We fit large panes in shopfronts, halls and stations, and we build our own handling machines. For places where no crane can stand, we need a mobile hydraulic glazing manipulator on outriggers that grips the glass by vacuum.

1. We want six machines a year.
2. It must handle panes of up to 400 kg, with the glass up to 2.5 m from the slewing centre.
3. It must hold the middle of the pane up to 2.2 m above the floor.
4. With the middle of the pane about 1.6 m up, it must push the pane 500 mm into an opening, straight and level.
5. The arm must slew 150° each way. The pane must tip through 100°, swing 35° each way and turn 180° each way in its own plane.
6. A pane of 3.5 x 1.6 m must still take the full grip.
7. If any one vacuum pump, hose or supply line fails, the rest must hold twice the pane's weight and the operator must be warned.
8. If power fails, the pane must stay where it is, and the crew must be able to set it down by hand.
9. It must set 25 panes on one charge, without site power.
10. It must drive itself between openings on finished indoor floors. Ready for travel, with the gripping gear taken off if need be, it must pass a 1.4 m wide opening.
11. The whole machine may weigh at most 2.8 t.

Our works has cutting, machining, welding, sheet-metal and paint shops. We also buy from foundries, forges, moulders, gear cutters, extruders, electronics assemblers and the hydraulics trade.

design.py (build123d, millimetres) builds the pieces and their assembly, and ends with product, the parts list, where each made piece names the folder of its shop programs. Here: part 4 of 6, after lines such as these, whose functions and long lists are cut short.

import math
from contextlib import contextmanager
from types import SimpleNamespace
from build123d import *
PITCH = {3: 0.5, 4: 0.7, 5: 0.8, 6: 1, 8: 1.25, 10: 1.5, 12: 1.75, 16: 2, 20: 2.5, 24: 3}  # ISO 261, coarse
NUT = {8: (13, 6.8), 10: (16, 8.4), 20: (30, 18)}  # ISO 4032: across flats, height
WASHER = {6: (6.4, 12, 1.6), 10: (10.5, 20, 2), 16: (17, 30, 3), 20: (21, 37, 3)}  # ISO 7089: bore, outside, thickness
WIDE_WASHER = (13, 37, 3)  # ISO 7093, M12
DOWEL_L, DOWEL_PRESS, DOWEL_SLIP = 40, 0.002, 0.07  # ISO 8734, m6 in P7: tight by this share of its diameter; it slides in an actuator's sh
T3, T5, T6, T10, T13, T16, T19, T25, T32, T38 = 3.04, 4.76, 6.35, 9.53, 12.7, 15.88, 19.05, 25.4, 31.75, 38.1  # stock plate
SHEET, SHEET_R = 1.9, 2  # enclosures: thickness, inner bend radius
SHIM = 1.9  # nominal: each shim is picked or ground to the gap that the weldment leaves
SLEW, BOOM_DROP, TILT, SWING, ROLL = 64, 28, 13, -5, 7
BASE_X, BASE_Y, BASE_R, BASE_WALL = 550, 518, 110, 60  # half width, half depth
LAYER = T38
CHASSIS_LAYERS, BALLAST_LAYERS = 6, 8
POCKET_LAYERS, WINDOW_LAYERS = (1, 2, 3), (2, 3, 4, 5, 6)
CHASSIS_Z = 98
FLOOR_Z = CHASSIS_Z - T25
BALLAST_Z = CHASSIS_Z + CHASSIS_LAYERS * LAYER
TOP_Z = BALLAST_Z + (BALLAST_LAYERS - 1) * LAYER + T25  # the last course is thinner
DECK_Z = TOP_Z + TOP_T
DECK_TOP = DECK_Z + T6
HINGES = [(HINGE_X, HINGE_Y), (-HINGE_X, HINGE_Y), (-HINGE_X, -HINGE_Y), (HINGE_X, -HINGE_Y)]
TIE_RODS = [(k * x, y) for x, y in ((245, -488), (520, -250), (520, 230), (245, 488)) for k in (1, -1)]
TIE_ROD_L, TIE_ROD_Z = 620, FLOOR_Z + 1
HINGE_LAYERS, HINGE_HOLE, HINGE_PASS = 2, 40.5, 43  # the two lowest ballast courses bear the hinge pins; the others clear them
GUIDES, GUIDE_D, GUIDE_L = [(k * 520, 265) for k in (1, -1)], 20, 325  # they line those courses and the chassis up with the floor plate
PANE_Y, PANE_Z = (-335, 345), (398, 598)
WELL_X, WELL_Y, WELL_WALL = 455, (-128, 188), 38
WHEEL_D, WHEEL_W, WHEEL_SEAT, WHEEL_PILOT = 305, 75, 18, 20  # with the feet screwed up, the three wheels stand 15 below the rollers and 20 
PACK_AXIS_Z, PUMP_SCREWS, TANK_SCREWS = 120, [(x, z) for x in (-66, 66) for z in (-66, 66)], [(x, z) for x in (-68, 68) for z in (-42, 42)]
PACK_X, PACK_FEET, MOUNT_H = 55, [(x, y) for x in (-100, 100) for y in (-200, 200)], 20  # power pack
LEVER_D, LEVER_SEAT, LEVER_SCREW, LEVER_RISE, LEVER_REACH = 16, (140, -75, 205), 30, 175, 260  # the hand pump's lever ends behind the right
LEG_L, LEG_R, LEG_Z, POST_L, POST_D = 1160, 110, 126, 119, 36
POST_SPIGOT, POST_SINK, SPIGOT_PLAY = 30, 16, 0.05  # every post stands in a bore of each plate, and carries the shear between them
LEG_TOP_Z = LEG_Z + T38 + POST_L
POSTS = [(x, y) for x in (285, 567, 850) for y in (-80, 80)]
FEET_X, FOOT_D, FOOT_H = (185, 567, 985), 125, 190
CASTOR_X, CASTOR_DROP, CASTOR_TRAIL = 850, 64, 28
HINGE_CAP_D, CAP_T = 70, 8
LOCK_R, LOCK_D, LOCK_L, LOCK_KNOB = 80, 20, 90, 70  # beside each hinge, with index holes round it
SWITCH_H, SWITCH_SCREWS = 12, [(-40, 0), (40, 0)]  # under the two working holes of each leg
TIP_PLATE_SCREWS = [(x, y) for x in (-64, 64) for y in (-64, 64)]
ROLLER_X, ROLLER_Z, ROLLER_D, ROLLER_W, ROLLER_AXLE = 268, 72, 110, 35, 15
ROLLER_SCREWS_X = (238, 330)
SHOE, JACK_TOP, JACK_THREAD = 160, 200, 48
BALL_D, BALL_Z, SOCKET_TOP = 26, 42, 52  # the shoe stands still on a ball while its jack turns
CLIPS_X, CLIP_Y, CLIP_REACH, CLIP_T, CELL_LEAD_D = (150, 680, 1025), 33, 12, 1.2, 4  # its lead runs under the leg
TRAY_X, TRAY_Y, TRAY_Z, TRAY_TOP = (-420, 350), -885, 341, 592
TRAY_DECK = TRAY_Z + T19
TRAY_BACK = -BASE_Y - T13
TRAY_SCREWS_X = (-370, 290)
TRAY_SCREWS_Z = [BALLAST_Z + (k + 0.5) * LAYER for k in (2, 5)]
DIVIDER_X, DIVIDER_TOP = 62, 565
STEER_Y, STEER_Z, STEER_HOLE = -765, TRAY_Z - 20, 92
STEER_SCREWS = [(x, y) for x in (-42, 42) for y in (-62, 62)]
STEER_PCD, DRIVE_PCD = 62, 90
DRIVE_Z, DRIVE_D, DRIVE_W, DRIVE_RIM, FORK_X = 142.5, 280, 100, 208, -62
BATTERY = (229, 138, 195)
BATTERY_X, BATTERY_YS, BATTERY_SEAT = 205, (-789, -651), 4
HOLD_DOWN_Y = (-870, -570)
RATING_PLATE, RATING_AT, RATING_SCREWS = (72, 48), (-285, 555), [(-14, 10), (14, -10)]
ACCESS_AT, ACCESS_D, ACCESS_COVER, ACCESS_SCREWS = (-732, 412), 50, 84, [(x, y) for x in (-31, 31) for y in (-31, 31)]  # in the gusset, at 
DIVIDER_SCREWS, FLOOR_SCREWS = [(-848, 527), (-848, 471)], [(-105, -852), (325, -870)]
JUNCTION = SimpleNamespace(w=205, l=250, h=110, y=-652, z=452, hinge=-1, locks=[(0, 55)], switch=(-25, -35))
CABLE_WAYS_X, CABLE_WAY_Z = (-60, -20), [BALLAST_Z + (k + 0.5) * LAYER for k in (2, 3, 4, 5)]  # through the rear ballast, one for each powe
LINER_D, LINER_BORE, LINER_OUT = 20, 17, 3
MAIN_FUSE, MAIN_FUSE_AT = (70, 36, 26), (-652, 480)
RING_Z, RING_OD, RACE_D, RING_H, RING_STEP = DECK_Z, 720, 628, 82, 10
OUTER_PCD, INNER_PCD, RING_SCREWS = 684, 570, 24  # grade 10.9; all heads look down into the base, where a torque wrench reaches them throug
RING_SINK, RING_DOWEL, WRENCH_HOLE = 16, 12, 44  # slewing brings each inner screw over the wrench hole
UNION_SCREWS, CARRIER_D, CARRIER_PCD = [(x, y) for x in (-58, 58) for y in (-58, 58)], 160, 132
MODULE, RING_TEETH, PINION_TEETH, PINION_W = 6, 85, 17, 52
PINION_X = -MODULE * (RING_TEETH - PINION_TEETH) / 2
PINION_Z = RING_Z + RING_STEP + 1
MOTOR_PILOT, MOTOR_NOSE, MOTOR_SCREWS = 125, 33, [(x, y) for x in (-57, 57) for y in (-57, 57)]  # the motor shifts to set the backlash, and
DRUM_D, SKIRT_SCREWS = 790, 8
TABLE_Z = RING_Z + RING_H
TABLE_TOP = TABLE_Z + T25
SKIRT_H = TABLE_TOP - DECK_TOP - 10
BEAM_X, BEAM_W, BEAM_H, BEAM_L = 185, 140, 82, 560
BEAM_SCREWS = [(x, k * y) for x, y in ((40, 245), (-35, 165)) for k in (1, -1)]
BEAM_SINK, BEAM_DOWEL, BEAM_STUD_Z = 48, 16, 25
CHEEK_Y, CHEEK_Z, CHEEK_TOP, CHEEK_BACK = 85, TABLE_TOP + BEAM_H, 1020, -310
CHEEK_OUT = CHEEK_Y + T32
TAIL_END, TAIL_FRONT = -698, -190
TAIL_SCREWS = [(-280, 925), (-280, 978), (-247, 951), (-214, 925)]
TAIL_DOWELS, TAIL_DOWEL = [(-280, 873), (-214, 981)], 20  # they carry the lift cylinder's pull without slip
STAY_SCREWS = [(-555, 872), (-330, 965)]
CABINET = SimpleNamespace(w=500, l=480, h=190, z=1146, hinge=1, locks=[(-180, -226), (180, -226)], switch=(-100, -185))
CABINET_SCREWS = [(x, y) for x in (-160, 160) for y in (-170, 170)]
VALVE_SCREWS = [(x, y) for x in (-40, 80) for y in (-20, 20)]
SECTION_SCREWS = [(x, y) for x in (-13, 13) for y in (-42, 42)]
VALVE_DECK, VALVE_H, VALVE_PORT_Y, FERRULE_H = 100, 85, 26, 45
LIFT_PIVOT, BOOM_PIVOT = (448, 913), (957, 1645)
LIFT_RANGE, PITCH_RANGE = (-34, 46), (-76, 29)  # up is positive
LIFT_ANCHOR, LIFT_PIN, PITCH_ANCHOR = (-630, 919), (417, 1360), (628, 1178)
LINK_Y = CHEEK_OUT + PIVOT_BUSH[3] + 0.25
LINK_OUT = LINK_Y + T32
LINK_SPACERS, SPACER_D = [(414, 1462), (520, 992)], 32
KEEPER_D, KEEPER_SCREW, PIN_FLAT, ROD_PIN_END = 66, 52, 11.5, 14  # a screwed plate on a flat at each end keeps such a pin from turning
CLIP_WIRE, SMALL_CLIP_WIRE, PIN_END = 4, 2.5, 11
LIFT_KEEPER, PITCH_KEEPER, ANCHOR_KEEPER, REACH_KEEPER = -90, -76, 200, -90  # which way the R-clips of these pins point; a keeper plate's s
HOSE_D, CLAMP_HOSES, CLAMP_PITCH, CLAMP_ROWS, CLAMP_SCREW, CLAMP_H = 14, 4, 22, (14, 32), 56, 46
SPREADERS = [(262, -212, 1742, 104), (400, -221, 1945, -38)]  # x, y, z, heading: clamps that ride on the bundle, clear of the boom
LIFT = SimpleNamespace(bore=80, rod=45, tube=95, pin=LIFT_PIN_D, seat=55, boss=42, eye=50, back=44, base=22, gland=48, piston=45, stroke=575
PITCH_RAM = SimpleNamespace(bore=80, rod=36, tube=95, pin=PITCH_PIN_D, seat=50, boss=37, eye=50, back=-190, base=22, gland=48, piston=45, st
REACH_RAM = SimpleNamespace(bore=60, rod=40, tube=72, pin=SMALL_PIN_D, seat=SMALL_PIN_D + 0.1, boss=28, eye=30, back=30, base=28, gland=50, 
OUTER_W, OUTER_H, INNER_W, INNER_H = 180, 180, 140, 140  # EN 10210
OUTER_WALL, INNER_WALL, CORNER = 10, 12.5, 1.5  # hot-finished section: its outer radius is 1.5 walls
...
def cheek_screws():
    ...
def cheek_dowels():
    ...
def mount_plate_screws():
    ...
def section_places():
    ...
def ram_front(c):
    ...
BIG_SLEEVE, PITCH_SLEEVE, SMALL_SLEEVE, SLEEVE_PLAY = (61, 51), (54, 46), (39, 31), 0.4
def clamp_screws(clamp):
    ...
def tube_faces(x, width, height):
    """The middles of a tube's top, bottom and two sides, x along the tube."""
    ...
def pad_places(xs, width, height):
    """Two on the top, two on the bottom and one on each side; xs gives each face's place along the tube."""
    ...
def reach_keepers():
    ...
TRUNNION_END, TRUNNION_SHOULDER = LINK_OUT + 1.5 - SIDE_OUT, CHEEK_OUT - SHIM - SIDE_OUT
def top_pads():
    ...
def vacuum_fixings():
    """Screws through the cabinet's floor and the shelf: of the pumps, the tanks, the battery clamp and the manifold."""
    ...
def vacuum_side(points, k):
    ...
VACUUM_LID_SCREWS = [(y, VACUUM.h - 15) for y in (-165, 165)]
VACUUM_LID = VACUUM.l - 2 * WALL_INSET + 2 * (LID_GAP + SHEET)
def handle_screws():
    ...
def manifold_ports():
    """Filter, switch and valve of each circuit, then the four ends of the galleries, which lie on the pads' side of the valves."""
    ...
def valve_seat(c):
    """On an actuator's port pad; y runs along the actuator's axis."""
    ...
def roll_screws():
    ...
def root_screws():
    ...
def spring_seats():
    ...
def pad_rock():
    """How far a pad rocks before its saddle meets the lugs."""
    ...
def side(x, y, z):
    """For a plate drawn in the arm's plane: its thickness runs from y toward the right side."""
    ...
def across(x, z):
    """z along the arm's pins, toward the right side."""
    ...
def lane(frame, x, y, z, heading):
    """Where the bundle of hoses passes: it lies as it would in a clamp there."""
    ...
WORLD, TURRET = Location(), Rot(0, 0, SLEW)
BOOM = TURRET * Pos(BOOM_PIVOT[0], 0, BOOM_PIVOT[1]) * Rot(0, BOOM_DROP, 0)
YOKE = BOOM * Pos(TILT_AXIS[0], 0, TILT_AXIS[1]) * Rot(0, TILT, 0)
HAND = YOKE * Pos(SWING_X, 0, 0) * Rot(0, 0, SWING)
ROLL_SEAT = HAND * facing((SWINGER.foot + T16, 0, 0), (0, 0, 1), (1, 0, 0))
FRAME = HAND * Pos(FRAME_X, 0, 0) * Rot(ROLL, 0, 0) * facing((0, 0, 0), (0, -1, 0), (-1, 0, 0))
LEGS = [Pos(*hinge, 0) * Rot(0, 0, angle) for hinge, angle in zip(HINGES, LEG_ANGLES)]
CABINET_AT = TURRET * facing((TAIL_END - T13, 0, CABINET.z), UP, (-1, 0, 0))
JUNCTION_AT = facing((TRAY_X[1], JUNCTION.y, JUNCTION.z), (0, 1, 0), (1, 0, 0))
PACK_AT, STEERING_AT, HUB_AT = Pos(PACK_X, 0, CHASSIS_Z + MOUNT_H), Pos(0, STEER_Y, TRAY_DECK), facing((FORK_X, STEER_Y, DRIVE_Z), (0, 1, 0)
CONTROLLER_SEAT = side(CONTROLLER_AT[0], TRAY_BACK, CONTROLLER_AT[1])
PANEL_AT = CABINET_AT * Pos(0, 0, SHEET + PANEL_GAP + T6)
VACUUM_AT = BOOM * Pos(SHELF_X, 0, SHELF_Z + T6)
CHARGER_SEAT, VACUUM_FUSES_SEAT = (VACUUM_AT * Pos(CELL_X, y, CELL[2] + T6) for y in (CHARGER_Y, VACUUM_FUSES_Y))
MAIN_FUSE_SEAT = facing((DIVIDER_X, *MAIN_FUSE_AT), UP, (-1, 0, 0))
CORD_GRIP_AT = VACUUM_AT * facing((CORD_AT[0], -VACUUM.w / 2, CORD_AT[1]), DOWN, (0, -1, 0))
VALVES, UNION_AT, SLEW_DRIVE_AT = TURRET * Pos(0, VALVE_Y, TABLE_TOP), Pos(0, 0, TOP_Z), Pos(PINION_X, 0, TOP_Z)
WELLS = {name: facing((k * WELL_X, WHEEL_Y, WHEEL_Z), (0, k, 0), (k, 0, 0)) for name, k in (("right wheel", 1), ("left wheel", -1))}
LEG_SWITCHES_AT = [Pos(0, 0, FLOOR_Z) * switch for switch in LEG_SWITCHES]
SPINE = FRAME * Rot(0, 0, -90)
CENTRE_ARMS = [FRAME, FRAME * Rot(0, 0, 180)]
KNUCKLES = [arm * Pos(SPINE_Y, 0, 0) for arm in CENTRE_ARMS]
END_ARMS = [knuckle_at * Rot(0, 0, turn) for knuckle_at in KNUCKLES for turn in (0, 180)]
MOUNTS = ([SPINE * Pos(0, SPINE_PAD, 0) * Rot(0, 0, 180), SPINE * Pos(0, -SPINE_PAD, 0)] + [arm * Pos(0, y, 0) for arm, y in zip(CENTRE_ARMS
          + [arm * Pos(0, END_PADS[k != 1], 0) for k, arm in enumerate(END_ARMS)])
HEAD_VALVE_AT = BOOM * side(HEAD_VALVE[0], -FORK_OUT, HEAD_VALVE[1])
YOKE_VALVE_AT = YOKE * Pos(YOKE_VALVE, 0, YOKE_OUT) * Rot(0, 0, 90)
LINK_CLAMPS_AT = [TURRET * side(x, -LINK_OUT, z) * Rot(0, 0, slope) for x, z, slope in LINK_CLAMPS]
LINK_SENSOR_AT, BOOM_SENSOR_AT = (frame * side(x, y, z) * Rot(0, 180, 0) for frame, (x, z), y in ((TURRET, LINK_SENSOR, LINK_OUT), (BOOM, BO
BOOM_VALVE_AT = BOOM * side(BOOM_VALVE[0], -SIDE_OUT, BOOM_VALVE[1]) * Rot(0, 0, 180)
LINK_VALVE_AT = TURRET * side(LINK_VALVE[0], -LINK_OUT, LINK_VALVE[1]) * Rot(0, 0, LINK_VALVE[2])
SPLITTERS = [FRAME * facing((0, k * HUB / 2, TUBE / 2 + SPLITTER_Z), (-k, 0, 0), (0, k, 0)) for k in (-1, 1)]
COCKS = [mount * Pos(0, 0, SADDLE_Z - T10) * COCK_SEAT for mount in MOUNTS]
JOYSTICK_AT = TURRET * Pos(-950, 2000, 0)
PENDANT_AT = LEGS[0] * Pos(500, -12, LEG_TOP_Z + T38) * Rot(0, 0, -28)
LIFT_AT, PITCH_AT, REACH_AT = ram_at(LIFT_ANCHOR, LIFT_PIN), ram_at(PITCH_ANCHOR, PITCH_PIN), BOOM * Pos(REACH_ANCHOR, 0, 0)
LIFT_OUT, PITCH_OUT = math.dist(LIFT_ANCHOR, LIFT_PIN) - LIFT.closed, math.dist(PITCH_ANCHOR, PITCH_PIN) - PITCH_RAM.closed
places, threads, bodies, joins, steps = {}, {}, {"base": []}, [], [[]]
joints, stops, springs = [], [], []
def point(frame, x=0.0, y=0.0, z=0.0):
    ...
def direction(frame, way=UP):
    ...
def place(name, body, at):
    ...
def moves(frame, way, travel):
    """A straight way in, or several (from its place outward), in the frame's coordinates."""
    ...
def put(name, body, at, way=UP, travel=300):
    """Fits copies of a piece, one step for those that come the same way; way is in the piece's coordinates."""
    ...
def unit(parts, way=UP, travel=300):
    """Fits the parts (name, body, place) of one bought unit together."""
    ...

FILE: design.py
@contextmanager
def aside(group, frame=None, way=UP, travel=300):
    """What is put inside is built on a bench first."""
    steps.append([])
    yield
    built = steps.pop()
    steps[-1] += [{"group": group, "steps": built}, {"put": ["@" + group], **moves(frame or Location(), way, travel)}]


def screws(size, length, body, frame, at, kind="Cap"):
    """All go in with medium threadlocker, but for those of lids, windows and the board."""
    return put(f"{kind} screw M{size}x{length}", body, [frame * spot for spot in at], travel=length + 3)


def washed_screws(size, length, body, frame, at, wide=False):
    put("Wide washer" if wide else f"Washer M{size}", body, [frame * spot for spot in at], travel=length + 3)
    screws(size, length, body, frame, [spot * Pos(0, 0, (WIDE_WASHER if wide else WASHER[size])[2]) for spot in at])


def dowels(d, body, frame, at, *seats, kind="Dowel"):
    for pin in put(f"{kind} {d}", body, [frame * spot for spot in at], travel=DOWEL_L + 5):
        join("press", pin, *seats)


def join(how, first, *others):
    joins.extend([first, other, how] for other in others)


def hinge(name, on, moves_body, frame, way=UP, **more):
    joints.append({"name": name, "type": "hinge", "on": on, "moves": moves_body, "at": point(frame), "axis": direction(frame, way), **more})


def slide(name, on, moves_body, frame, way, span, **more):
    joints.append({"name": name, "type": "slide", "on": on, "moves": moves_body, "at": point(frame), "axis": direction(frame, way), "range": list(span), **more})


def bush(name, body, at, seat):
    join("press", put(name, body, at, travel=35), seat)


def r_clip(name, body, at, pin):
    join("clamp", put(name, body, at, (-1, 0, 0), 65), pin)


def pin_with_clips(name, clip, body, at, grip, plate=0.0):
    pin = put(name, body, at, travel=grip + 50)
    if plate:
        for end in (at * Rot(0, turn, 0) * Pos(0, 0, grip / 2) for turn in (0, 180)):
            put("Keeper plate", body, end, travel=20)
            screws(10, 20, body, end, on_top([(0, KEEPER_SCREW)], plate))
    for k in (1, -1):
        r_clip(clip, body, at * Pos(0, 0, k * (grip / 2 + plate + CLIP_WIRE / 2 + 0.3)), pin)


def floating_pin(name, clip, on, at, grip, body=None):
    """It is free to turn in its holes."""
    body = body or name.lower()
    pin_with_clips(name, clip, body, at, grip)
    hinge(body, on, body, at)


def rod_pin(name, body, at, grip):
    """Its keeper plates hold it against turning and sliding, and the cylinder's eye turns on it in a bush; the clips carry nothing."""
    pin_with_clips(name, "R-clip 35", body, at, grip, T5)


def sleeves(name, body, at, eye, way, travel=150):
    for turn in (Location(), FLIP):
        put(name, body, at * turn * Pos(0, 0, eye / 2 + SLEEVE_PLAY - 0.1), (way[0], way[1] if turn != FLIP else -way[1], 0), travel)


def panel_device(names, body, at, nut="Panel nut 22", box=None):
    """In a box, the nut comes in through the open top."""
    unit([(name, body, at) for name in names], travel=60)
    put(nut, body, at * Pos(0, 0, -SHEET) * FLIP, travel=12 if "16" in nut else 30 if box else 52)
    if box:
        step = steps[-1][-1]
        step["path"] = [[v * step["travel"] for v in step["from"]], direction(box, (0, 0, 400))]
        del step["from"], step["travel"]


def clinch_nuts(body, frame, at, sheet):
    """Behind the holes at these places on a sheet's outside."""
    join("press", sheet, *put("Clinch nut", body, [frame * spot * Pos(0, 0, -SHEET) * FLIP for spot in at], travel=10))


def end_walls(box, frame, body, shell, names, inset):
    walls = [facing((k * (box.l / 2 - inset - SHEET), 0, 0), (0, k, 0), (k, 0, 0)) for k in (1, -1)]
    for name, wall in zip(names, walls):
        join("weld", put(name, body, frame * wall, travel=30), shell)  # TIG, stitched
    return [frame * wall for wall in walls]


def close_door(name, box, frame, body, shell):
    with aside(f"{name.lower()} door", frame, travel=120):
        door = put(f"{name} door", body, frame)
        join("glue", put(f"{name} gasket", body, frame, DOWN, 30), door)
        panel_device(["Isolator plate", "Isolator knob"], body, frame * Pos(*box.switch, door_face(box)))
    join("press", shell, *put("Door pin", body, [frame * at for at in door_hinges(box)], travel=45))
    put("Door screw", body, [frame * spot for spot in on_top(box.locks, door_face(box))], travel=20)


def module(name, sizes, body, at, length=8):
    put(name, body, at, travel=200)
    screws(4, length, body, at, on_top(module_ears(sizes), 3))


def build_base():
    join("glue", put("Floor plate", "base", Pos(0, 0, FLOOR_Z)), *put("Guide rod", "base", on_top(GUIDES, FLOOR_Z), travel=40))  # retaining compound
    put("Rubber mount", "base", [PACK_AT * spot for spot in on_top(PACK_FEET, -MOUNT_H)])
    with aside("power pack"):
        put("Pump block", "base", PACK_AT)
        put("Oil tank", "base", PACK_AT, (0, 1, 0))
        screws(8, 70, "base", PACK_AT, pack_screws(TANK_SCREWS, -100))
        put("Pump motor", "base", PACK_AT, (0, -1, 0))
        put("Cap screw M8x25", "base", [PACK_AT * spot for spot in pack_screws(PUMP_SCREWS, -120)], travel=320)
    put("Nut M8", "base", [PACK_AT * spot for spot in on_top(PACK_FEET, 5)], travel=17)  # with threadlocker
    for k in range(CHASSIS_LAYERS):
        put("Axle layer" if k in POCKET_LAYERS else "Chassis layer", "base", Pos(0, 0, CHASSIS_Z + k * LAYER), travel=400)
    for name, well in WELLS.items():
        unit([("Wheel drive", "base", well), ("Side wheel", name, well)])
        screws(12, 55, "base", well, underneath(wheel_screws(), -WELL_WALL))
        hinge(name, "base", name, well * Pos(0, 0, WHEEL_SEAT + WHEEL_W / 2))
    for k in range(BALLAST_LAYERS):
        for name in ("Rear ballast", "Front ballast") if k in WINDOW_LAYERS else ("Hinge ring",) if k < HINGE_LAYERS else ("Ballast ring",):
            put(name, "base", Pos(0, 0, BALLAST_Z + k * LAYER))
    for k, z in enumerate(CABLE_WAY_Z):
        for liner in put("Cable liner", "base", [side(x, BASE_WALL + LINER_OUT - BASE_Y, z) for x in CABLE_WAYS_X], travel=100):
            join("glue", liner, f"Rear ballast-{k + 1}")
    put("Pump lever", "base", PACK_AT * Pos(*LEVER_SEAT))
    screws(6, 16, "base", PACK_AT, [lever_screw()])
    with aside("slew", travel=400):
        build_slew()
    put("Deck", "base", Pos(0, 0, DECK_Z), (0, -1, 0), 560)
    put("Tie rod", "base", on_top(TIE_RODS, TIE_ROD_Z + TIE_ROD_L), travel=TIE_ROD_L)


def build_slew():
    ring, motor, pinion = Pos(0, 0, RING_Z), SLEW_DRIVE_AT, Pos(PINION_X, 0, PINION_Z)
    outer, inner = unit([("Outer ring", "base", ring), ("Inner ring", "turret", ring)])
    dowels(RING_DOWEL, "turret", TURRET, on_top(ring_dowels(INNER_PCD), TABLE_Z), inner)
    put("Turntable", "turret", TURRET * Pos(0, 0, TABLE_Z))
    screws(16, 80, "turret", TURRET, underneath(ring_screws(INNER_PCD), RING_Z + RING_STEP + RING_SINK))
    put("Drum skirt", "turret", TURRET * Pos(0, 0, TABLE_TOP - SKIRT_H))
    screws(5, 12, "turret", TURRET, skirt_screws(DRUM_D / 2, TABLE_Z + T25 / 2))
    dowels(RING_DOWEL, "base", ring, underneath(ring_dowels(OUTER_PCD)), outer)
    put("Top plate", "base", Pos(0, 0, TOP_Z), DOWN)
    washed_screws(16, 70, "base", WORLD, underneath(ring_screws(OUTER_PCD), TOP_Z))
    with aside("slew drive", way=DOWN):
        unit([("Slew motor case", "base", motor), ("Slew motor shaft", "pinion", motor)])
        put("Shaft key", "pinion", motor, (1, 0, 0), 30)
        put("Slew pinion", "pinion", pinion)
        put("Pinion washer", "pinion", pinion * Pos(0, 0, PINION_W))
        screws(10, 30, "pinion", pinion, on_top([(0, 0)], PINION_W + 10), "Sunk")
    screws(12, 40, "base", motor, underneath(MOTOR_SCREWS, -16))
    unit([("Union body", "base", UNION_AT), ("Union spindle", "turret", TURRET * UNION_AT)], DOWN)
    screws(10, 35, "base", UNION_AT, underneath(UNION_SCREWS, -14))
    put("Union carrier", "turret", TURRET * Pos(0, 0, TABLE_TOP))
    screws(8, 25, "turret", TURRET, on_top(circle_of(CARRIER_PCD, 4, 45), TABLE_TOP + T6))
    hinge("slew", "base", "turret", ring, range=[90 - SLEW - 170, 90 - SLEW + 170])
    hinge("pinion", "base", "pinion", motor)


def close_base():
    """The stack is drawn tight only when all four hinge pins are in."""
    seats_z = [Pos(x, y, DECK_TOP if y < 0 else DECK_Z) for x, y in TIE_RODS]
    put("Washer M20", "base", seats_z)
    put("Nut M20", "base", [seat * Pos(0, 0, WASHER[20][2]) for seat in seats_z])
    for k in (1, -1):
        pane = facing((k * BASE_X, sum(PANE_Y) / 2, sum(PANE_Z) / 2), (0, k, 0), (k, 0, 0))
        put("Window pane", "base", pane)
        put("Thumb screw", "base", [pane * spot for spot in on_top(pane_screws(), T5)], travel=20)  # no tool is needed to reach the hand pump
    for switch in LEG_SWITCHES_AT:
        put("Leg switch", "base", switch, travel=30)
        screws(5, 20, "base", switch, on_top(SWITCH_SCREWS, SWITCH_H))
    hatch = facing((0, BASE_Y, CHASSIS_Z), (-1, 0, 0), (0, 1, 0))
    put("Hatch cover", "base", hatch)
    screws(6, 12, "base", hatch, on_top(hatch_screws(), SHEET))

def build_tray():
    with aside("tray", way=(0, -1, 0)):
        floor = put("Tray floor", "base", Pos(0, 0, TRAY_Z))
        back_at = side(0, -BASE_Y, TRAY_Z)
        back = put("Tray back", "base", back_at, DOWN)
        join("weld", floor, back)  # MIG fillets
        for name, x in (("Tray divider", DIVIDER_X), ("Tray gusset", TRAY_X[0]), ("Tray side", TRAY_X[1] - T13)):
            join("weld", put(name, "base", facing((x, TRAY_BACK, TRAY_DECK), (0, 1, 0), (1, 0, 0)), (0, 1, 0)), floor, back)
        module("Motor controller", CONTROLLER, "base", CONTROLLER_SEAT, 12)
        module("Main fuse", MAIN_FUSE, "base", MAIN_FUSE_SEAT)
        rating, access = side(RATING_AT[0], TRAY_BACK, RATING_AT[1]), facing((TRAY_X[0] + T13, *ACCESS_AT), (0, 1, 0), (1, 0, 0))
        put("Rating plate", "base", rating, travel=30)
        screws(4, 8, "base", rating, on_top(RATING_SCREWS, SHEET))
        put("Access cover", "base", access, travel=30)
        screws(8, 20, "base", access, on_top(ACCESS_SCREWS, T6))
        screws(8, 10, "base", WORLD, on_top(FLOOR_SCREWS, TRAY_DECK) + spots([(DIVIDER_X + T13, y, z) for y, z in DIVIDER_SCREWS], (1, 0, 0)))  # they blank spare fixing holes
        head = STEERING_AT
        unit([("Steering case", "base", head), ("Steering output", "fork", head)])
        screws(10, 25, "base", head, on_top(STEER_SCREWS, 10))
        top_at, hub = Pos(0, STEER_Y, STEER_Z - T16), HUB_AT
        with aside("fork", way=DOWN):
            join("weld", put("Fork top", "fork", top_at), put("Fork side", "fork", hub * Pos(0, 0, -T16), (0, -1, 0)))
        screws(10, 35, "fork", top_at, underneath(circle_of(STEER_PCD, 4, 45)), "Sunk")
        with aside("drive wheel", hub):
            _, shell = unit([("Hub drive", "fork", hub), ("Drive hub", "drive wheel", hub)])
            join("press", put("Drive tyre", "drive wheel", hub), shell)
        screws(12, 35, "fork", hub, underneath(circle_of(DRIVE_PCD, 4, 45), -T16))
        hinge("steer", "base", "fork", head, range=[-90, 90])
        hinge("travel", "fork", "drive wheel", hub * Pos(0, 0, -FORK_X))
        box = put("Junction body", "base", JUNCTION_AT)
        screws(6, 12, "base", JUNCTION_AT, on_top(JUNCTION_SCREWS, SHEET))
        put("Grommet", "base", [JUNCTION_AT * spot for spot in on_top(JUNCTION_PORTS, SHEET)], travel=150)
    screws(12, 30, "base", back_at, on_top([(x, z - TRAY_Z) for x in TRAY_SCREWS_X for z in TRAY_SCREWS_Z], T13))
    panel_device(["Stop button body", "Stop button head"], "base", JUNCTION_AT * box_end(JUNCTION, -1, [JUNCTION_STOP])[0])
    panel_device(["Cable gland"], "base", JUNCTION_AT * spots([JUNCTION_GLAND], (0, 1, 0))[0], "Panel nut 16")
    module("Main contactor", CONTACTOR, "base", JUNCTION_AT * Pos(*CONTACTOR_AT, SHEET), 12)
    module("Branch fuses", BRANCH_FUSES, "base", JUNCTION_AT * Pos(*BRANCH_FUSES_AT, SHEET), 12)
    module("Main isolator", ISOLATOR, "base", JUNCTION_AT * Pos(*JUNCTION.switch, SHEET), 12)
    close_door("Junction", JUNCTION, JUNCTION_AT, "base", box)
    for y in BATTERY_YS:
        put("Battery", "base", Pos(BATTERY_X, y, TRAY_DECK - BATTERY_SEAT))
    top = TRAY_DECK - BATTERY_SEAT + BATTERY[2]
    put("Hold-down rod", "base", on_top(hold_down_rods(), TRAY_Z + 240), travel=245)
    put("Hold-down bar", "base", Pos(BATTERY_X, sum(HOLD_DOWN_Y) / 2, top))
    put("Nut M8", "base", on_top(hold_down_rods(), top + T6))


def build_leg(k):
    at, body = LEGS[k], f"leg {k + 1}"
    put("Thrust collar", "base", at * Pos(0, 0, CHASSIS_Z), (*polar(1, 45 + 90 * k - LEG_ANGLES[k]), 0), 220)
    with aside(body, at, (1, 0, 0), 500):
        lower = put("Lower leg plate", body, at * Pos(0, 0, LEG_Z))
        post = put("Hinge post", body, at * Pos(0, 0, LEG_Z + T38))
        put("Leg post", body, [at * Pos(x, y, LEG_Z + T38) for x, y in POSTS])
        tip = put("Tip post", body, at * Pos(LEG_L, 0, LEG_Z + T38))
        upper = put("Upper leg plate", body, at * Pos(0, 0, LEG_TOP_Z))
        washed_screws(12, 20, body, at, on_top(POSTS, LEG_TOP_Z + T38 - POST_SINK) + underneath(POSTS, LEG_Z + POST_SINK), wide=True)
        for end in on_top([(0, 0)], LEG_TOP_Z + T38) + underneath([(0, 0)], LEG_Z):
            bush("Leg bush", body, at * end, post)
        put("Wear plate", body, [at * Pos(0, 0, LEG_TOP_Z + T38), at * Pos(LEG_L, 0, LEG_TOP_Z + T38) * Rot(0, 0, 180)])
        screws(5, 12, body, at, on_top(wear_screws(), LEG_TOP_Z + T38 + T5), "Sunk")
        put("Tip plate", body, at * Pos(LEG_L, 0, LEG_Z) * FLIP, travel=30)
        put("Cable clip", body, [at * Pos(x, CLIP_Y, LEG_Z) * FLIP for x in CLIPS_X], travel=30)
        screws(5, 12, body, at, underneath(along((LEG_L, 0), TIP_PLATE_SCREWS), LEG_Z - T3) + underneath([(x, CLIP_Y) for x in CLIPS_X], LEG_Z - 2 * CLIP_T))
        put("Nut M20", body, [at * Pos(x, 0, LEG_Z - NUT[20][1]) for x in FEET_X], DOWN)
        put("Levelling foot", body, [at * Pos(x, 0, 0) for x in FEET_X], DOWN)
        unit([(name, body, at * Pos(CASTOR_X, 0, LEG_Z) * Rot(0, 0, 200)) for name in ("Castor fork", "Castor wheel")], DOWN)
        jack, shoe, tip_at = f"jack {k + 1}", f"shoe {k + 1}", at * Pos(LEG_L, 0, 0)
        _, socket = unit([("Jack screw", jack, tip_at), ("Jack socket", shoe, tip_at)], DOWN)
        put("Leg shoe", shoe, tip_at * Rot(0, 0, 58), DOWN)
        for j, hand in ((1, "right"), (-1, "left")):
            arm_at = at * side(ROLLER_X, -LEG_R if j > 0 else LEG_R + T10, ROLLER_Z)
            axle_at = at * facing((ROLLER_X, -j * LEG_R, ROLLER_Z), (0.6, 0, -0.8), (0, -j, 0))
            with aside(f"{body} {hand} arm", axle_at):
                join("weld", put("Roller arm", body, arm_at), axle := put("Roller axle", body, axle_at))  # plug weld from behind
            screws(10, 30, body, at, spots([(x, -j * (LEG_R + T10), LEG_Z + T38 / 2) for x in ROLLER_SCREWS_X], (0, -j, 0)))
            put("Leg roller", f"{body} {hand} roller", axle_at * Pos(0, 0, T10 + 0.5))
            r_clip("R-clip 15", body, axle_at * Pos(0, 0, T10 + ROLLER_W + 2.5), axle)
            hinge(f"{body} {hand} roller", body, f"{body} {hand} roller", axle_at * Pos(0, 0, T10 + ROLLER_W / 2))
    put("Hinge pin", "base", at * Pos(0, 0, CHASSIS_Z), travel=620)
    put("Hinge cap", "base", at * Pos(0, 0, FLOOR_Z) * FLIP, travel=30)
    screws(16, 35, "base", at, underneath([(0, 0)], FLOOR_Z - CAP_T))
    if HINGES[k][1] < 0:
        put("Eye bolt", "base", Pos(*HINGES[k], DECK_TOP) * Rot(0, 0, 50))  # for lashing, not for lifting the whole machine
    else:
        put("Hinge cap", "base", at * Pos(0, 0, DECK_TOP))
        screws(16, 35, "base", at, on_top([(0, 0)], DECK_TOP + CAP_T))
    lock = at * Pos(0, LOCK_R, LEG_Z + T38)
    put("Lock pin", f"lock {k + 1}", lock, DOWN, 100)
    knob = put("Lock knob", f"lock {k + 1}", lock, [(0, 0, 14), (*polar(250, 25), 0)])
    hinge(body, "base", body, at * Pos(0, 0, LEG_Z), range=list(leg_range(k)), after={f"lock {k + 1}": 40})
    slide(f"lock {k + 1}", body, f"lock {k + 1}", lock, UP, (0, POST_L - LOCK_KNOB), holds_by="hand")  # it drops into an index hole by its weight
    stops.extend({"joint": f"lock {k + 1}", "at": end, "between": [knob, plate]} for end, plate in ((0, lower), (POST_L - LOCK_KNOB, upper)))
    out, turns = (360 * rise / PITCH[24] for rise in (LEG_Z - JACK_TOP - 1, LEG_Z - SOCKET_TOP))
    hinge(jack, body, jack, tip_at * Pos(0, 0, LEG_Z + JACK_THREAD / 2), type="screw", pitch=PITCH[24], range=[out, turns], comes_out=True)  # by a key, from above; run down, it lifts its leg
    hinge(shoe, jack, shoe, tip_at * Pos(0, 0, BALL_Z))  # the ball also rocks a few degrees
    stops.append({"joint": jack, "at": turns, "between": [socket, tip]})


def build_turret():
    beams = [TURRET * Rot(0, 0, turn) * Pos(BEAM_X, 0, TABLE_TOP) for turn in (0, 180)]
    for beam in beams:
        dowels(BEAM_DOWEL, "turret", beam, on_top([(0, 0)], 0), "Turntable-1")
    with aside("turret"):
        dowels(BEAM_DOWEL, "turret", beams[0], on_top(cheek_dowels(), BEAM_H), put("Turret beam", "turret", beams[0]))
        cheeks = put("Turret cheek", "turret", [TURRET * side(0, y, CHEEK_Z) for y in (-CHEEK_Y, CHEEK_OUT)], (0, 1, 0))
        for cheek, spot in zip(cheeks, underneath(cheek_dowels(), BEAM_H)):
            dowels(BEAM_DOWEL, "turret", beams[1], [spot], cheek)
        put("Turret beam", "turret", beams[1], DOWN)
        for beam in beams:
            washed_screws(16, 70, "turret", beam, underneath(cheek_screws(), BEAM_SINK))
        for cheek, turn in zip(cheeks, (Location(), FLIP)):
            bush("Pivot bush", "turret", TURRET * across(*LIFT_PIVOT) * turn * Pos(0, 0, CHEEK_OUT), cheek)
    for beam in beams:
        washed_screws(16, 60, "turret", beam, on_top(BEAM_SCREWS, BEAM_H - BEAM_SINK))
        washed_screws(10, 20, "turret", beam, spots([(0, BEAM_L / 2, BEAM_STUD_Z)], (0, 1, 0)))
    for k, cheek in zip((1, -1), cheeks):
        outward = lambda points, y: spots([(x, -k * y, z) for x, z in points], (0, -k, 0))
        plate = put("Tail plate", "turret", TURRET * side(LIFT_ANCHOR[0], -CHEEK_OUT if k > 0 else CHEEK_OUT + T16, LIFT_ANCHOR[1]), (0, 0, k))
        washed_screws(16, 50, "turret", TURRET, outward(TAIL_SCREWS, CHEEK_OUT + T16))
        dowels(TAIL_DOWEL, "turret", TURRET, outward(TAIL_DOWELS, CHEEK_OUT + T16 - DOWEL_L / 2), plate, cheek)  # their holes are reamed through both, with the screws tight
        bush("Anchor bush", "turret", TURRET * outward([LIFT_ANCHOR], CHEEK_OUT)[0] * FLIP, plate)
        put("Tail stay", "turret", TURRET * side(LIFT_ANCHOR[0], -CHEEK_OUT - T16 if k > 0 else CHEEK_OUT + T16 + T6, LIFT_ANCHOR[1]), (0, 0, k))
        screws(10, 20, "turret", TURRET, outward(STAY_SCREWS, CHEEK_OUT + T16 + T6))
    with aside("lift cylinder", LIFT_AT):
        ends = unit([("Lift barrel", "lift barrel", LIFT_AT), ("Lift rod", "lift rod", LIFT_AT * Pos(LIFT_OUT, 0, 0))])
        for end, body, pin in zip(ends, ("lift barrel", "lift rod"), (LIFT_ANCHOR, LIFT_PIN)):
            join("press", put("Lift eye bush", body, TURRET * across(*pin), travel=60), end)
    anchor = TURRET * across(*LIFT_ANCHOR) * Rot(0, 0, ANCHOR_KEEPER)
    sleeves("Lift sleeve", "turret", anchor, LIFT.eye, (0, -1))
    rod_pin("Lift anchor pin", "turret", anchor, 2 * (CHEEK_OUT + T16))
    hinge("lift barrel", "turret", "lift barrel", TURRET * across(*LIFT_ANCHOR), range=[-8, 3])
    slide("lift rod", "lift barrel", "lift rod", LIFT_AT * Pos(ram_front(LIFT), 0, 0), (1, 0, 0), (-LIFT_OUT, LIFT.stroke - LIFT_OUT))


def build_controls():
    mount = TURRET * facing((TAIL_END, 0, CABINET.z), (0, -1, 0), (-1, 0, 0))
    put("Cabinet mount", "turret", mount)
    screws(8, 30, "turret", mount, on_top(mount_plate_screws(), T13), "Sunk")
    box = put("Cabinet body", "turret", CABINET_AT)
    put("Panel spacer", "turret", [CABINET_AT * spot for spot in on_top(CABINET_SCREWS, SHEET)])
    panel = PANEL_AT
    put("Cabinet panel", "turret", panel * Pos(0, 0, -T6))
    screws(8, 30, "turret", panel, on_top(CABINET_SCREWS, 0))
    board = panel * Pos(*BOARD_AT, STANDOFF_H)
    put("Standoff", "turret", [board * spot for spot in on_top(BOARD_HOLES, -STANDOFF_H)])
    put("Valve board", "turret", board)
    screws(3, 6, "turret", board, on_top(BOARD_HOLES, BOARD_T))
    for name, (sizes, at) in MODULES.items():
        module(name, sizes, "turret", panel * Pos(*at, 0))
    for spot in cabinet_side(GLANDS) + box_end(CABINET, -1, BOTTOM_GLANDS):
        panel_device(["Cable gland"], "turret", CABINET_AT * spot, "Panel nut 16")
    panel_device(["Large gland"], "turret", CABINET_AT * box_end(CABINET, -1, [CHARGE_INLET])[0], "Panel nut 20")
    for spot in cabinet_side(SOCKETS):
        panel_device(["Cable socket"], "turret", CABINET_AT * spot, "Panel nut 32")
    panel_device(["Stop button body", "Stop button head"], "turret", CABINET_AT * box_end(CABINET, 1, [CABINET_STOP])[0])
    module("Control isolator", ISOLATOR, "turret", panel * Pos(*CABINET.switch, 0))
    close_door("Cabinet", CABINET, CABINET_AT, "turret", box)
    put("Valve manifold", "turret", VALVES)
    screws(10, 80, "turret", VALVES, on_top(VALVE_SCREWS, VALVE_DECK - 40))
    for x in section_places():
        put("Valve section", "turret", VALVES * Pos(x, 0, VALVE_DECK))
        screws(5, 100, "turret", VALVES * Pos(x, 0, VALVE_DECK), on_top(SECTION_SCREWS, VALVE_H))


def build_boom():
    tube = put("Outer boom", "boom", BOOM)
    plates = [put("Boom side plate", "boom", BOOM * side(0, y, 0), (0, 0, k)) for k, y in ((1, -OUTER_W / 2), (-1, SIDE_OUT))]
    join("weld", tube, *plates)  # MAG fillets
    for plate, turn in zip(plates, (Location(), FLIP)):
        join("weld", put("Trunnion", "boom", BOOM * across(0, 0) * turn * Pos(0, 0, SIDE_OUT)), plate)
    join("weld", put("Cabinet shelf", "boom", BOOM * Pos(SHELF_X, 0, SHELF_Z)), *plates)
    with aside("telescope", BOOM, (1, 0, 0), 1100):
        head = put("Head plate", "telescope", BOOM * facing((INNER_X[1], 0, 0), (0, 1, 0), (1, 0, 0)))
        join("weld", head, inner := put("Inner boom", "telescope", BOOM, (-1, 0, 0)), *put("Head fork", "telescope", [BOOM * side(TILT_AXIS[0], y, TILT_AXIS[1]) for y in (-FORK_IN, FORK_OUT)], (1, 0, 0)))
        tail = BOOM * Pos(TAIL_PADS_X[0], 0, INNER_H / 2)
        join("weld", put("Pad frame", "telescope", tail, travel=20), inner)  # along its front and both sides
        for name, z in (("Top shim", 0), ("Top pad", SHIM)):
            put(name, "telescope", [tail * Pos(x, y, z) for x, y in top_pads()], travel=20)
        for spot in pad_places(TAIL_PADS_X, INNER_W, INNER_H)[2:]:  # stuck on with a dab of adhesive until the outer tube shuts them in
            put("Pad shim", "telescope", BOOM * spot, travel=20)
            put("Tail pad", "telescope", BOOM * spot * Pos(0, 0, SHIM), travel=30)
        unit([("Reach barrel", "boom", REACH_AT), ("Reach rod", "telescope", REACH_AT * Pos(REACH_OUT, 0, 0))], (-1, 0, 0), 1000)
        eye = BOOM * across(REACH_PIN, 0) * Rot(0, 0, REACH_KEEPER)
        sleeves("Reach sleeve", "telescope", eye, REACH_RAM.eye, (0, 1), 200)
        pin_with_clips("Reach rod pin", "R-clip 30", "telescope", eye, INNER_W)
        screws(10, 12, "telescope", BOOM, reach_keepers())
    for k, spot in enumerate(pad_places([MOUTH_PAD_X] * 4, OUTER_W, OUTER_H)):
        put("Mouth pad" if k < 4 else "Side pad", "boom", BOOM * spot * Pos(0, 0, -OUTER_WALL - WEAR_T - SHIM), travel=50)
        put("Pad shim", "boom", BOOM * spot * Pos(0, 0, (0 if k < 4 else T13) - SHIM), travel=20)
    for k, face in enumerate(tube_faces(MOUTH_PAD_X, OUTER_W, OUTER_H)):
        if k < 2:
            put("Mouth cover", "boom", BOOM * face, travel=50)
            screws(10, 25, "boom", BOOM * face, on_top(MOUTH_SCREWS, T13))
        else:
            put("Pad cover", "boom", BOOM * face * Pos(0, 0, T13), travel=50)
            screws(6, 16, "boom", BOOM * face, on_top(COVER_SCREWS, T13 + T6))
    anchor = BOOM * across(REACH_ANCHOR, 0) * Rot(0, 0, 90)
    sleeves("Anchor sleeve", "boom", anchor, REACH_RAM.eye, (0, 1))
    floating_pin("Boom tail pin", "R-clip 30", "boom", anchor, 2 * SIDE_OUT, "reach anchor pin")
    sensor = BOOM * Pos(0, 0, SENSOR_Z)
    unit([("Sensor housing", "boom", sensor), ("Sensor rod", "telescope", sensor)], (-1, 0, 0), 1300)
    screws(6, 12, "boom", sensor, on_top(SENSOR_SCREWS, 5 - SENSOR_FOOT))
    put("Nut M10", "telescope", sensor * spots([(HEAD_FRONT, 0, 0)], (1, 0, 0))[0], travel=20)
    rail = BOOM * Pos(*RAIL_AT, OUTER_H / 2)
    put("Hose rail", "boom", rail, travel=60)
    screws(6, 12, "boom", rail, on_top(RAIL_FEET, 5))
    floating_pin("Boom tail pin", "R-clip 30", "boom", BOOM * across(*TAIL_EAR) * Rot(0, 0, 90), 2 * SIDE_OUT)
    lug = BOOM * across(*PITCH_LUG)
    with aside("pitch cylinder", PITCH_AT, (-1, 0, 0)):
        _, rod = unit([("Pitch barrel", "pitch barrel", PITCH_AT), ("Pitch rod", "pitch rod", PITCH_AT * Pos(PITCH_OUT, 0, 0))])
        join("press", put("Pitch eye bush", "pitch rod", lug, travel=60), rod)
    sleeves("Pitch sleeve", "boom", lug, PITCH_RAM.eye, (-0.6, -0.8))
    rod_pin("Pitch rod pin", "boom", lug * Rot(0, 0, PITCH_KEEPER), 2 * SIDE_OUT)
    put("Trunnion shim", "boom", [BOOM * across(0, 0) * turn * Pos(0, 0, SIDE_OUT + TRUNNION_SHOULDER) for turn in (Location(), FLIP)], travel=60)
    slide("telescope", "boom", "telescope", BOOM, (1, 0, 0), (-REACH_OUT, REACH_RAM.stroke - REACH_OUT))


def build_link():
    pivot = TURRET * across(*LIFT_PIVOT)
    put("Main pin", "link", pivot, travel=330)

    def crescent_side(name, k):
        with aside(name.lower(), pivot, (0, 0, k), 200):
            plate = put(name, "link", TURRET * facing((LIFT_PIVOT[0], -k * LINK_Y, LIFT_PIVOT[1]), (k, 0, 0), (0, -k, 0)))
            for piece, centre in (("Pivot bush", BOOM_PIVOT), ("Pivot bush", LIFT_PIN), ("Trunnion bush", PITCH_ANCHOR)):
                bush(piece, "link", TURRET * spots([(centre[0], -k * LINK_Y, centre[1])], (0, k, 0))[0], plate)

    def close_side(k):
        outward = lambda points, y: [TURRET * spot for spot in spots([(x, -k * y, z) for x, z in points], (0, -k, 0))]
        screws(16, 60, "link", Location(), outward(LINK_SPACERS, LINK_OUT))
        for name, body, centre, y in (("Pivot cap", "link", LIFT_PIVOT, LINK_OUT), ("Trunnion cap", "boom", BOOM_PIVOT, SIDE_OUT + TRUNNION_END)):
            put(name, body, outward([centre], y))
            screws(12, 30, body, Location(), outward([centre], y + CAP_T + 2), "Sunk")
        r_clip("R-clip 35", "pitch barrel", PITCH_AT * side(0, -k * (LINK_OUT + CLIP_WIRE), 0), "Pitch barrel-1")

    crescent_side("Left crescent", -1)
    put("Link spacer", "link", [TURRET * across(*p) for p in LINK_SPACERS])
    with aside("boom", pivot, travel=500):
        build_boom()
    crescent_side("Right crescent", 1)
    close_side(1)
    close_side(-1)
    eye = TURRET * across(*LIFT_PIN) * Rot(0, 0, LIFT_KEEPER)
    sleeves("Link sleeve", "link", eye, LIFT.eye, (0, -1), 200)
    rod_pin("Lift rod pin", "link", eye, 2 * LINK_OUT)
    for clamp in LINK_CLAMPS_AT:
        put("Hose clamp", "link", clamp)
        screws(8, 60, "link", clamp, on_top(clamp_screws((0, 0, 0)), CLAMP_H))
    put("Hose spreader", "link", [lane(TURRET, *at) for at in SPREADERS])  # their bolts draw them onto six hoses, whose arch keeps its shape on the link
    for body, at in (("link", LINK_SENSOR_AT), ("boom", BOOM_SENSOR_AT)):
        put("Angle sensor", body, at)
        screws(6, 16, body, at, on_top(BLOCK_SCREWS, 5))
    put("Relief block", "link", LINK_VALVE_AT)
    screws(6, 55, "link", LINK_VALVE_AT, on_top(BLOCK_SCREWS, 40))
    hinge("lift", "turret", "link", pivot, range=list(LIFT_RANGE))
    hinge("pitch", "link", "boom", TURRET * across(*BOOM_PIVOT), range=list(PITCH_RANGE))
    hinge("pitch barrel", "link", "pitch barrel", TURRET * across(*PITCH_ANCHOR), range=[-12, 3])
    slide("pitch rod", "pitch barrel", "pitch rod", PITCH_AT * Pos(ram_front(PITCH_RAM), 0, 0), (1, 0, 0), (-PITCH_OUT, PITCH_RAM.stroke - PITCH_OUT))

def build_vacuum_unit():
    with aside("vacuum cabinet", VACUUM_AT):
        tray = put("Vacuum tray", "boom", VACUUM_AT)
        front, panel = end_walls(VACUUM, VACUUM_AT, "boom", tray, ["Vacuum front", "Vacuum panel"], WALL_INSET)
        walls = ((front, "Vacuum front-1"), (panel, "Vacuum panel-1"))
        for wall, name in walls:
            clinch_nuts("boom", wall, on_top(VACUUM_LID_SCREWS, SHEET), name)
        for k, y in ((1, SHEET - VACUUM.w / 2), (-1, VACUUM.w / 2)):
            join("weld", put("Vacuum side", "boom", VACUUM_AT * side(0, y, 0), (0, 0, k), 50), tray, "Vacuum front-1", "Vacuum panel-1")
    for k in (1, -1):
        panel_device(["Vacuum coupler"], "boom", VACUUM_AT * vacuum_side([COUPLER_AT], k)[0], box=VACUUM_AT)
        slot = VACUUM_AT * facing((SLOT_AT[0], k * VACUUM.w / 2, SLOT_AT[1]), (-k, 0, 0), (0, k, 0))
        put("Slot cover", "boom", slot * Pos(0, 0, -SHEET - T6), [(0, 0, -20), (0, 300, 0)])
        screws(8, 10, "boom", slot, on_top(SLOT_SCREWS, 0))
    panel_device(["Vent plug"], "boom", VACUUM_AT * vacuum_side([VENT_AT], -1)[0], "Panel nut 16", VACUUM_AT)
    panel_device(["Cable socket"], "boom", VACUUM_AT * vacuum_side([INLET_AT], 1)[0], "Panel nut 32", VACUUM_AT)
    panel_device(["Power-loss buzzer"], "boom", VACUUM_AT * vacuum_side([BUZZER_AT], 1)[0], box=VACUUM_AT)
    panel_device(["Cord grip"], "boom", CORD_GRIP_AT, "Panel nut 16", VACUUM_AT)
    for spot in vacuum_side([ENCODER_INLET, CORD_AT], 1):
        panel_device(["Cable gland"], "boom", VACUUM_AT * spot, "Panel nut 16", VACUUM_AT)
    floor = VACUUM_AT * Pos(0, 0, SHEET)
    pumps, tanks, strap, block_screws = vacuum_fixings()
    put("Vacuum pump", "boom", [floor * Pos(*at, 0) for at in PUMPS], travel=400)
    screws(6, 12, "boom", floor, on_top(pumps, 4))
    put("Vacuum tank", "boom", [floor * Pos(*at, 0) for at in TANKS], travel=400)
    for x, y in tanks:  # from the side, under the shelf
        put("Cap screw M6x16", "boom", VACUUM_AT * Pos(x, y, -T6) * FLIP, [(0, 0, 20), (0, -math.copysign(400, y), 0)])
    manifold, (ports, ends) = floor * Pos(MANIFOLD_X, 0, 0), manifold_ports()
    with aside("vacuum manifold", floor, travel=400):
        put("Vacuum manifold", "boom", manifold)
        for k, name in enumerate(("Vacuum filter", "Vacuum switch", "Vacuum valve")):
            put(name, "boom", [manifold * port for port in ports[2 * k:2 * k + 2]])
        put("Port plug", "boom", [manifold * end for end in ends[:2]])
        put("Hose elbow", "boom", [manifold * end for end in ends[2:]])
    screws(6, 40, "boom", floor, on_top(block_screws, MANIFOLD[2]))
    put("Vacuum battery", "boom", VACUUM_AT * Pos(CELL_X, 0, 0), travel=400)
    put("Battery clamp", "boom", VACUUM_AT * Pos(CELL_X, 0, CELL[2]), travel=400)
    washed_screws(6, 110, "boom", VACUUM_AT, on_top(strap, CELL[2] + T6))
    module("Vacuum charger", CHARGER, "boom", CHARGER_SEAT)
    module("Vacuum fuses", VACUUM_FUSES, "boom", VACUUM_FUSES_SEAT)
    panel_device(["Cable gland"], "boom", panel * Pos(-PENDANT_OUTLET[0], PENDANT_OUTLET[1], SHEET), "Panel nut 16", VACUUM_AT)
    for name, (y, z) in zip(("Vacuum power switch", "Battery gauge", "Red lamp", "Green lamp", "Vacuum gauge", "Vacuum gauge"), [POWER_SWITCH, CELL_GAUGE] + BEACONS + GAUGES):
        panel_device([name], "boom", panel * Pos(-y, z, SHEET), box=VACUUM_AT)
    for wall, name in walls:
        join("glue", put("Lid seal", "boom", wall * Pos(0, VACUUM_LID_SCREWS[0][1], SHEET), travel=20), name)
    with aside("vacuum lid", VACUUM_AT):
        put("Vacuum lid", "boom", VACUUM_AT * Pos(0, 0, VACUUM.h) * Rot(0, 0, 90) * FLIP)
        put("Lid handle", "boom", [VACUUM_AT * Pos(x, y, VACUUM.h) for x, y in LID_HANDLES], travel=30)
        screws(4, 8, "boom", VACUUM_AT, underneath(handle_screws(), VACUUM.h - SHEET))
    for k in (1, -1):
        screws(4, 8, "boom", VACUUM_AT, spots([(k * VACUUM_LID / 2, y, z) for y, z in VACUUM_LID_SCREWS], (k, 0, 0)))


def build_wrist():
    def actuator(name, c, body, at, turns, housing_at, cheeks):
        unit([(f"{name} shaft", body, at), (f"{name} housing", turns, housing_at)], (1, 0, 0))
        for turn, cheek in zip((Location(), FLIP), cheeks):
            outside = at * turn * Pos(0, 0, c.l + SHIM + T19)
            put(f"{name} shim", body, at * turn * Pos(0, 0, c.l), (1, 0, 0), 220)
            dowels(FLANGE_PILOT, body, outside, on_top([(0, 0)], -DOWEL_L / 2), cheek, kind="Pull dowel")  # all are drawn out to free the actuator
            dowels(FLANGE_DOWEL, body, outside, on_top(circle_of(*c.dowels), -DOWEL_L / 2), cheek, kind="Pull dowel")
            screws(12, 35, body, outside, on_top(circle_of(*c.screws), 0))
        put("Holding valve", turns, housing_at * valve_seat(c), travel=50)
        screws(6, 40, turns, housing_at * valve_seat(c), on_top(HOLDING_SCREWS, HOLDING_H))

    axis = BOOM * across(*TILT_AXIS)
    actuator("Tilt", TILTER, "telescope", axis, "yoke", YOKE * across(0, 0), ("Head fork-1", "Head fork-2"))
    back_at, swing = YOKE * facing((TILTER.foot, 0, 0), (0, 1, 0), (1, 0, 0)), YOKE * Pos(SWING_X, 0, 0)
    with aside("yoke", back_at):
        back = put("Yoke back", "yoke", back_at)
        join("weld", back, *(arms := put("Yoke arm", "yoke", [swing * Pos(0, 0, z) for z in (YOKE_IN, -YOKE_OUT)], (1, 0, 0))))  # MAG fillets
    screws(12, 40, "yoke", back_at, on_top([(z, y) for y, z in FOOT_SCREWS], T19))
    actuator("Swing", SWINGER, "yoke", swing, "hand", HAND, arms)
    for body, valve in (("boom", BOOM_VALVE_AT), ("telescope", HEAD_VALVE_AT), ("yoke", YOKE_VALVE_AT)):
        put("Relief block", body, valve)
        screws(6, 50 if body == "boom" else 55, body, valve, on_top(BLOCK_SCREWS, 40))
    put("Roll plate", "hand", ROLL_SEAT * Pos(0, 0, -T16))
    screws(12, 35, "hand", ROLL_SEAT, on_top([(z, y) for y, z in FOOT_SCREWS], 0), "Sunk")
    unit([("Roll housing", "hand", ROLL_SEAT), ("Roll wheel", "frame", ROLL_SEAT * Rot(0, 0, ROLL))])
    screws(12, 25, "hand", ROLL_SEAT, on_top(roll_screws(), 12))
    hinge("tilt", "telescope", "yoke", axis, range=[TILT - TILTER.turn / 2, TILT + TILTER.turn / 2])
    hinge("swing", "yoke", "hand", HAND, range=[-SWINGER.turn / 2 - SWING, SWINGER.turn / 2 - SWING])
    hinge("roll", "hand", "frame", ROLL_SEAT * Pos(0, 0, 30), range=[-270 - ROLL, 270 - ROLL])


def build_mount(k, way, travel):
    at, pad, valve = MOUNTS[k], f"pad {k + 1}", f"pad valve {k + 1}"
    plate_at, pivot, back = at * Pos(0, 0, -SLEEVE / 2) * FLIP, at * across(0, SWIVEL_Z), at * Pos(0, 0, SADDLE_Z - T10)
    with aside(f"mount {k + 1}", at, way, travel):
        plate = put("Spring plate", "frame", plate_at)
        lugs = put("Swivel lug", "frame", [pivot * Pos(0, 0, z) for z in (LUG_Y - T10, -LUG_Y)], (0, -1, 0))
        join("weld", plate, sleeve := put("Pad sleeve", "frame", at), *lugs)  # TIG fillets
        join("glue", put("Slide tape", "frame", at, (0, 1, 0), 150), sleeve)
        screws(8, 25, "frame", plate_at, underneath(spring_seats()))
        coils = put("Pad spring", "frame", [at * Pos(x, y, SADDLE_Z - SPRING_SEAT) for x, y in spring_seats()], DOWN)
        with aside(pad, at, DOWN):
            saddle = put("Pad saddle", pad, back)
            join("weld", saddle, put("Swivel eye", pad, pivot * Pos(0, 0, -T25 / 2), (0, 1, 0)))
            unit([("Pad plate", pad, back), ("Pad seal", pad, back)], DOWN)
            screws(8, 20, pad, back, on_top(PAD_SCREWS, T10))
            cock = unit([("Pad valve", pad, COCKS[k]), ("Pad valve lever", valve, COCKS[k])], travel=15)  # with thread sealant
        put("Swivel bolt", "frame", pivot * Pos(0, 0, LUG_Y), travel=65)
        put("Nut M10", "frame", pivot * FLIP * Pos(0, 0, LUG_Y), travel=20)  # tight on the bolt's shoulder, with threadlocker
    join("snap", put("Mount pin", "frame", at * spots([(SLEEVE / 2, 0, 0)], (1, 0, 0))[0], travel=100), sleeve)
    hinge(pad, "frame", pad, pivot, range=[-pad_rock(), pad_rock()])
    stops.extend({"joint": pad, "at": j * pad_rock(), "between": [saddle, lugs[0]]} for j in (1, -1))
    hinge(valve, pad, valve, COCKS[k] * Pos(0, 0, COCK_Z), (0, 1, 0), range=[0, 90], holds_by=cock)  # its seats' friction keeps it set
    stops.extend({"joint": valve, "at": end, "between": cock} for end in (0, 90))
    springs.extend({"copy": coil, "from": ["frame", point(at, x, y, SADDLE_Z - SPRING_SEAT + SPRING_L)], "to": [pad, point(at, x, y, SADDLE_Z - SPRING_SEAT)]} for coil, (x, y) in zip(coils, spring_seats()))


def build_frame():
    hub = FRAME * Pos(0, 0, TUBE / 2)
    put("Hub plate", "frame", hub, DOWN)
    screws(12, 45, "frame", hub, underneath(circle_of(HUB_PCD, 8, 22.5), 14))
    roots = [arm * facing((HUB / 2, 0, 0), (0, 1, 0), (1, 0, 0)) for arm in CENTRE_ARMS]
    with aside("spine", FRAME, DOWN):
        spine = put("Spine", "frame", SPINE)
        for arm, root in zip(CENTRE_ARMS, roots):
            join("weld", spine, plate := put("Root plate", "frame", root, travel=1300))  # MAG fillets, on a jig as wide as the hub
            for turn in (Location(), FLIP):
                join("weld", put("Root gusset", "frame", arm * turn * Pos(HUB / 2 + T13, TUBE / 2, -T6 / 2), (0, 1, 0)), spine, plate)
    for root in roots:
        screws(20, 50, "frame", root, on_top(root_screws(), T13))
        screws(10, 30, "frame", root, on_top([ROOT_MIDDLE], T13))
    for k, arm in enumerate(CENTRE_ARMS):
        with aside(f"centre arm {k + 1}", arm, DOWN):
            put("Centre arm", "frame", arm)
            for y in reversed(CENTRE_ARM_SCREWS):
                put("Crush tube", "frame", arm * Pos(0, y, -CRUSH_L / 2), (0, -1, 0), y)
        screws(12, 90, "frame", arm, underneath([(0, y) for y in CENTRE_ARM_SCREWS], -TUBE / 2))
    for k in range(4):
        build_mount(k, (0, -1 if k < 2 else 1, 0), 1100 if k < 2 else 500)
    for k, at in enumerate(KNUCKLES):
        front = put("Front knuckle", "frame", at * Pos(0, 0, -TUBE / 2 - T13), DOWN)
        put("End arm", "frame", END_ARMS[2 * k:2 * k + 2])
        put("Knuckle spacer", "frame", [at * spot for spot in on_top(KNUCKLE_SCREWS, -TUBE / 2)])
        put("Back knuckle", "frame", at * Pos(0, 0, TUBE / 2))
        washed_screws(10, 100, "frame", at, on_top(KNUCKLE_SCREWS, TUBE / 2 + T13))
        for pin in put("Knuckle pin", "frame", [at * spot for spot in on_top(KNUCKLE_PINS, TUBE / 2 + T13)], travel=110):
            join("snap", pin, front)
    for k in range(4, 8):
        build_mount(k, (0, 1, 0), 500)
    for at in SPLITTERS:
        put("Hose splitter", "frame", at, travel=100)
        screws(5, 30, "frame", at, on_top(SPLITTER_SCREWS, 20))
    for k, arm in enumerate(CENTRE_ARMS):
        for name, at, tube in (("Arm tie", arm * side(0, ARM_TIE, 0), f"Centre arm-{k + 1}"), ("Spine tie", arm * Rot(0, 0, -90) * side(0, SPINE_TIE, 0), "Spine-1")):
            join("tie", tie := place(name, "frame", at), tube)
            steps[-1].append({"put": [tie], "in_place": "tied"})


def build():
    build_base()
    for k in range(4):
        build_leg(k)
    close_base()
    build_tray()
    build_turret()
    build_controls()
    build_link()
    build_vacuum_unit()
    build_wrist()
    build_frame()
    join("rests", put("Pendant", "leg 1", PENDANT_AT), "Upper leg plate-1")
    unit([("Joystick box", "base", JOYSTICK_AT), ("Joystick stop button", "base", JOYSTICK_AT * Pos(0, 0, JOYSTICK_BOX[2]))])


def copies(name, piece):
    """Every copy of the piece just built; its tapped holes are kept for the parts list."""
    threads[name] = [{"male": False, "d": h.size, "pitch": PITCH[h.size], "from": list(h.at), "to": list(h.at - h.way * h.depth)} for h in HOLES if "thread" in h.kind]
    HOLES.clear()
    return [at * piece for at in places[name]]


# ================================================================ cables and hoses
HOSE, BRAIDED, LEAD, RED_LEAD, WHITE_LEAD = "black rubber", "#8a8d90 steel", "#202124 plastic", "#b8323c plastic", "#d8dadc plastic"
VACUUM_LINES, LOOM = {-1: "#2148a8 plastic", 1: "#e2c428 plastic"}, "#22c85c plastic"
PLUS_X, MINUS_X, PLUS_Y, MINUS_Y = (1, 0, 0), (-1, 0, 0), (0, 1, 0), (0, -1, 0)


def way(body, frame, *points):
    """Points (x, y, z) or (x, y, z, heading) that move with one body."""
    return [(body, Vector(point(frame, *p[:3])), Vector(direction(frame, p[3])) if len(p) > 3 else None) for p in points]


def cable(d, finish, *ways):
    stations = [station for one in ways for station in one]
    through = []
    for k, (body, at, heading) in enumerate(stations):
        before, after = stations[max(k - 1, 0)][1], stations[min(k + 1, len(stations) - 1)][1]
        heading = heading or sum((leg.normalized() for leg in (at - before, after - at) if leg.length > 1e-6), Vector())
        through.append([body, [round(v, 1) for v in at], [round(v, 3) for v in heading.normalized()]])
    return {"d": d, "finish": finish, "through": through}


def coiled(guide, radius, turns, plane=TURRET * Rot(-90, 0, 0)):
    """A spiral cord round a way that lies near the plane, in quarter turns."""
    path, square = Edge.make_spline([at for _, at, _ in guide]), Vector(direction(plane))
    stations = []
    for k in range(4 * turns + 1):
        centre, forward = path @ (k / 4 / turns), path % (k / 4 / turns)
        out = forward.cross(square).normalized().rotate(Axis((0, 0, 0), forward), 90 * k)
        body = min(guide, key=lambda station: (station[1] - centre).length)[0]
        stations.append((body, centre + out * radius, forward.cross(out) * (math.tau * radius) + forward * (path.length / turns)))
    return stations


def terminal(body, frame, sizes, k, count, heading):
    return way(body, frame, ((k - (count - 1) / 2) * (sizes[0] - 16) / count, 11 - sizes[1] / 2, sizes[2] + 8, heading))


def ferrule(section, row):
    x = section_places()[section] if section >= 0 else -88
    return way("turret", VALVES, (x, (VALVE_PORT_Y, -VALVE_PORT_Y)[row], VALVE_DECK + VALVE_H + FERRULE_H, UP))


def coupling(run):
    return cable(HOSE_D + 4, "chrome", run)


def band(d, body, frame, half, low, high):
    middle, flat = (low + high) / 2, half - 0.32 * (high - low)
    return cable(d, LEAD, way(body, frame, (0, 0, low, PLUS_X), (flat, 0, low, PLUS_X), (half, 0, middle, UP), (flat, 0, high, MINUS_X), (-flat, 0, high, MINUS_X), (-half, 0, middle, DOWN), (-flat, 0, low, PLUS_X), (0, 0, low, PLUS_X)))


ARCH_STRAP = (-300, -220, 1115, 15)  # x, y, z, heading
PITCH_BOWS = [[(20, -270, 1135), (90, -380, 1195), (190, -395, 1215)],
              [(15, -315, 1135), (80, -415, 1195), (195, -435, 1205)]]  # the pitch pair bows outward over the valves, and gives for the link's full lean
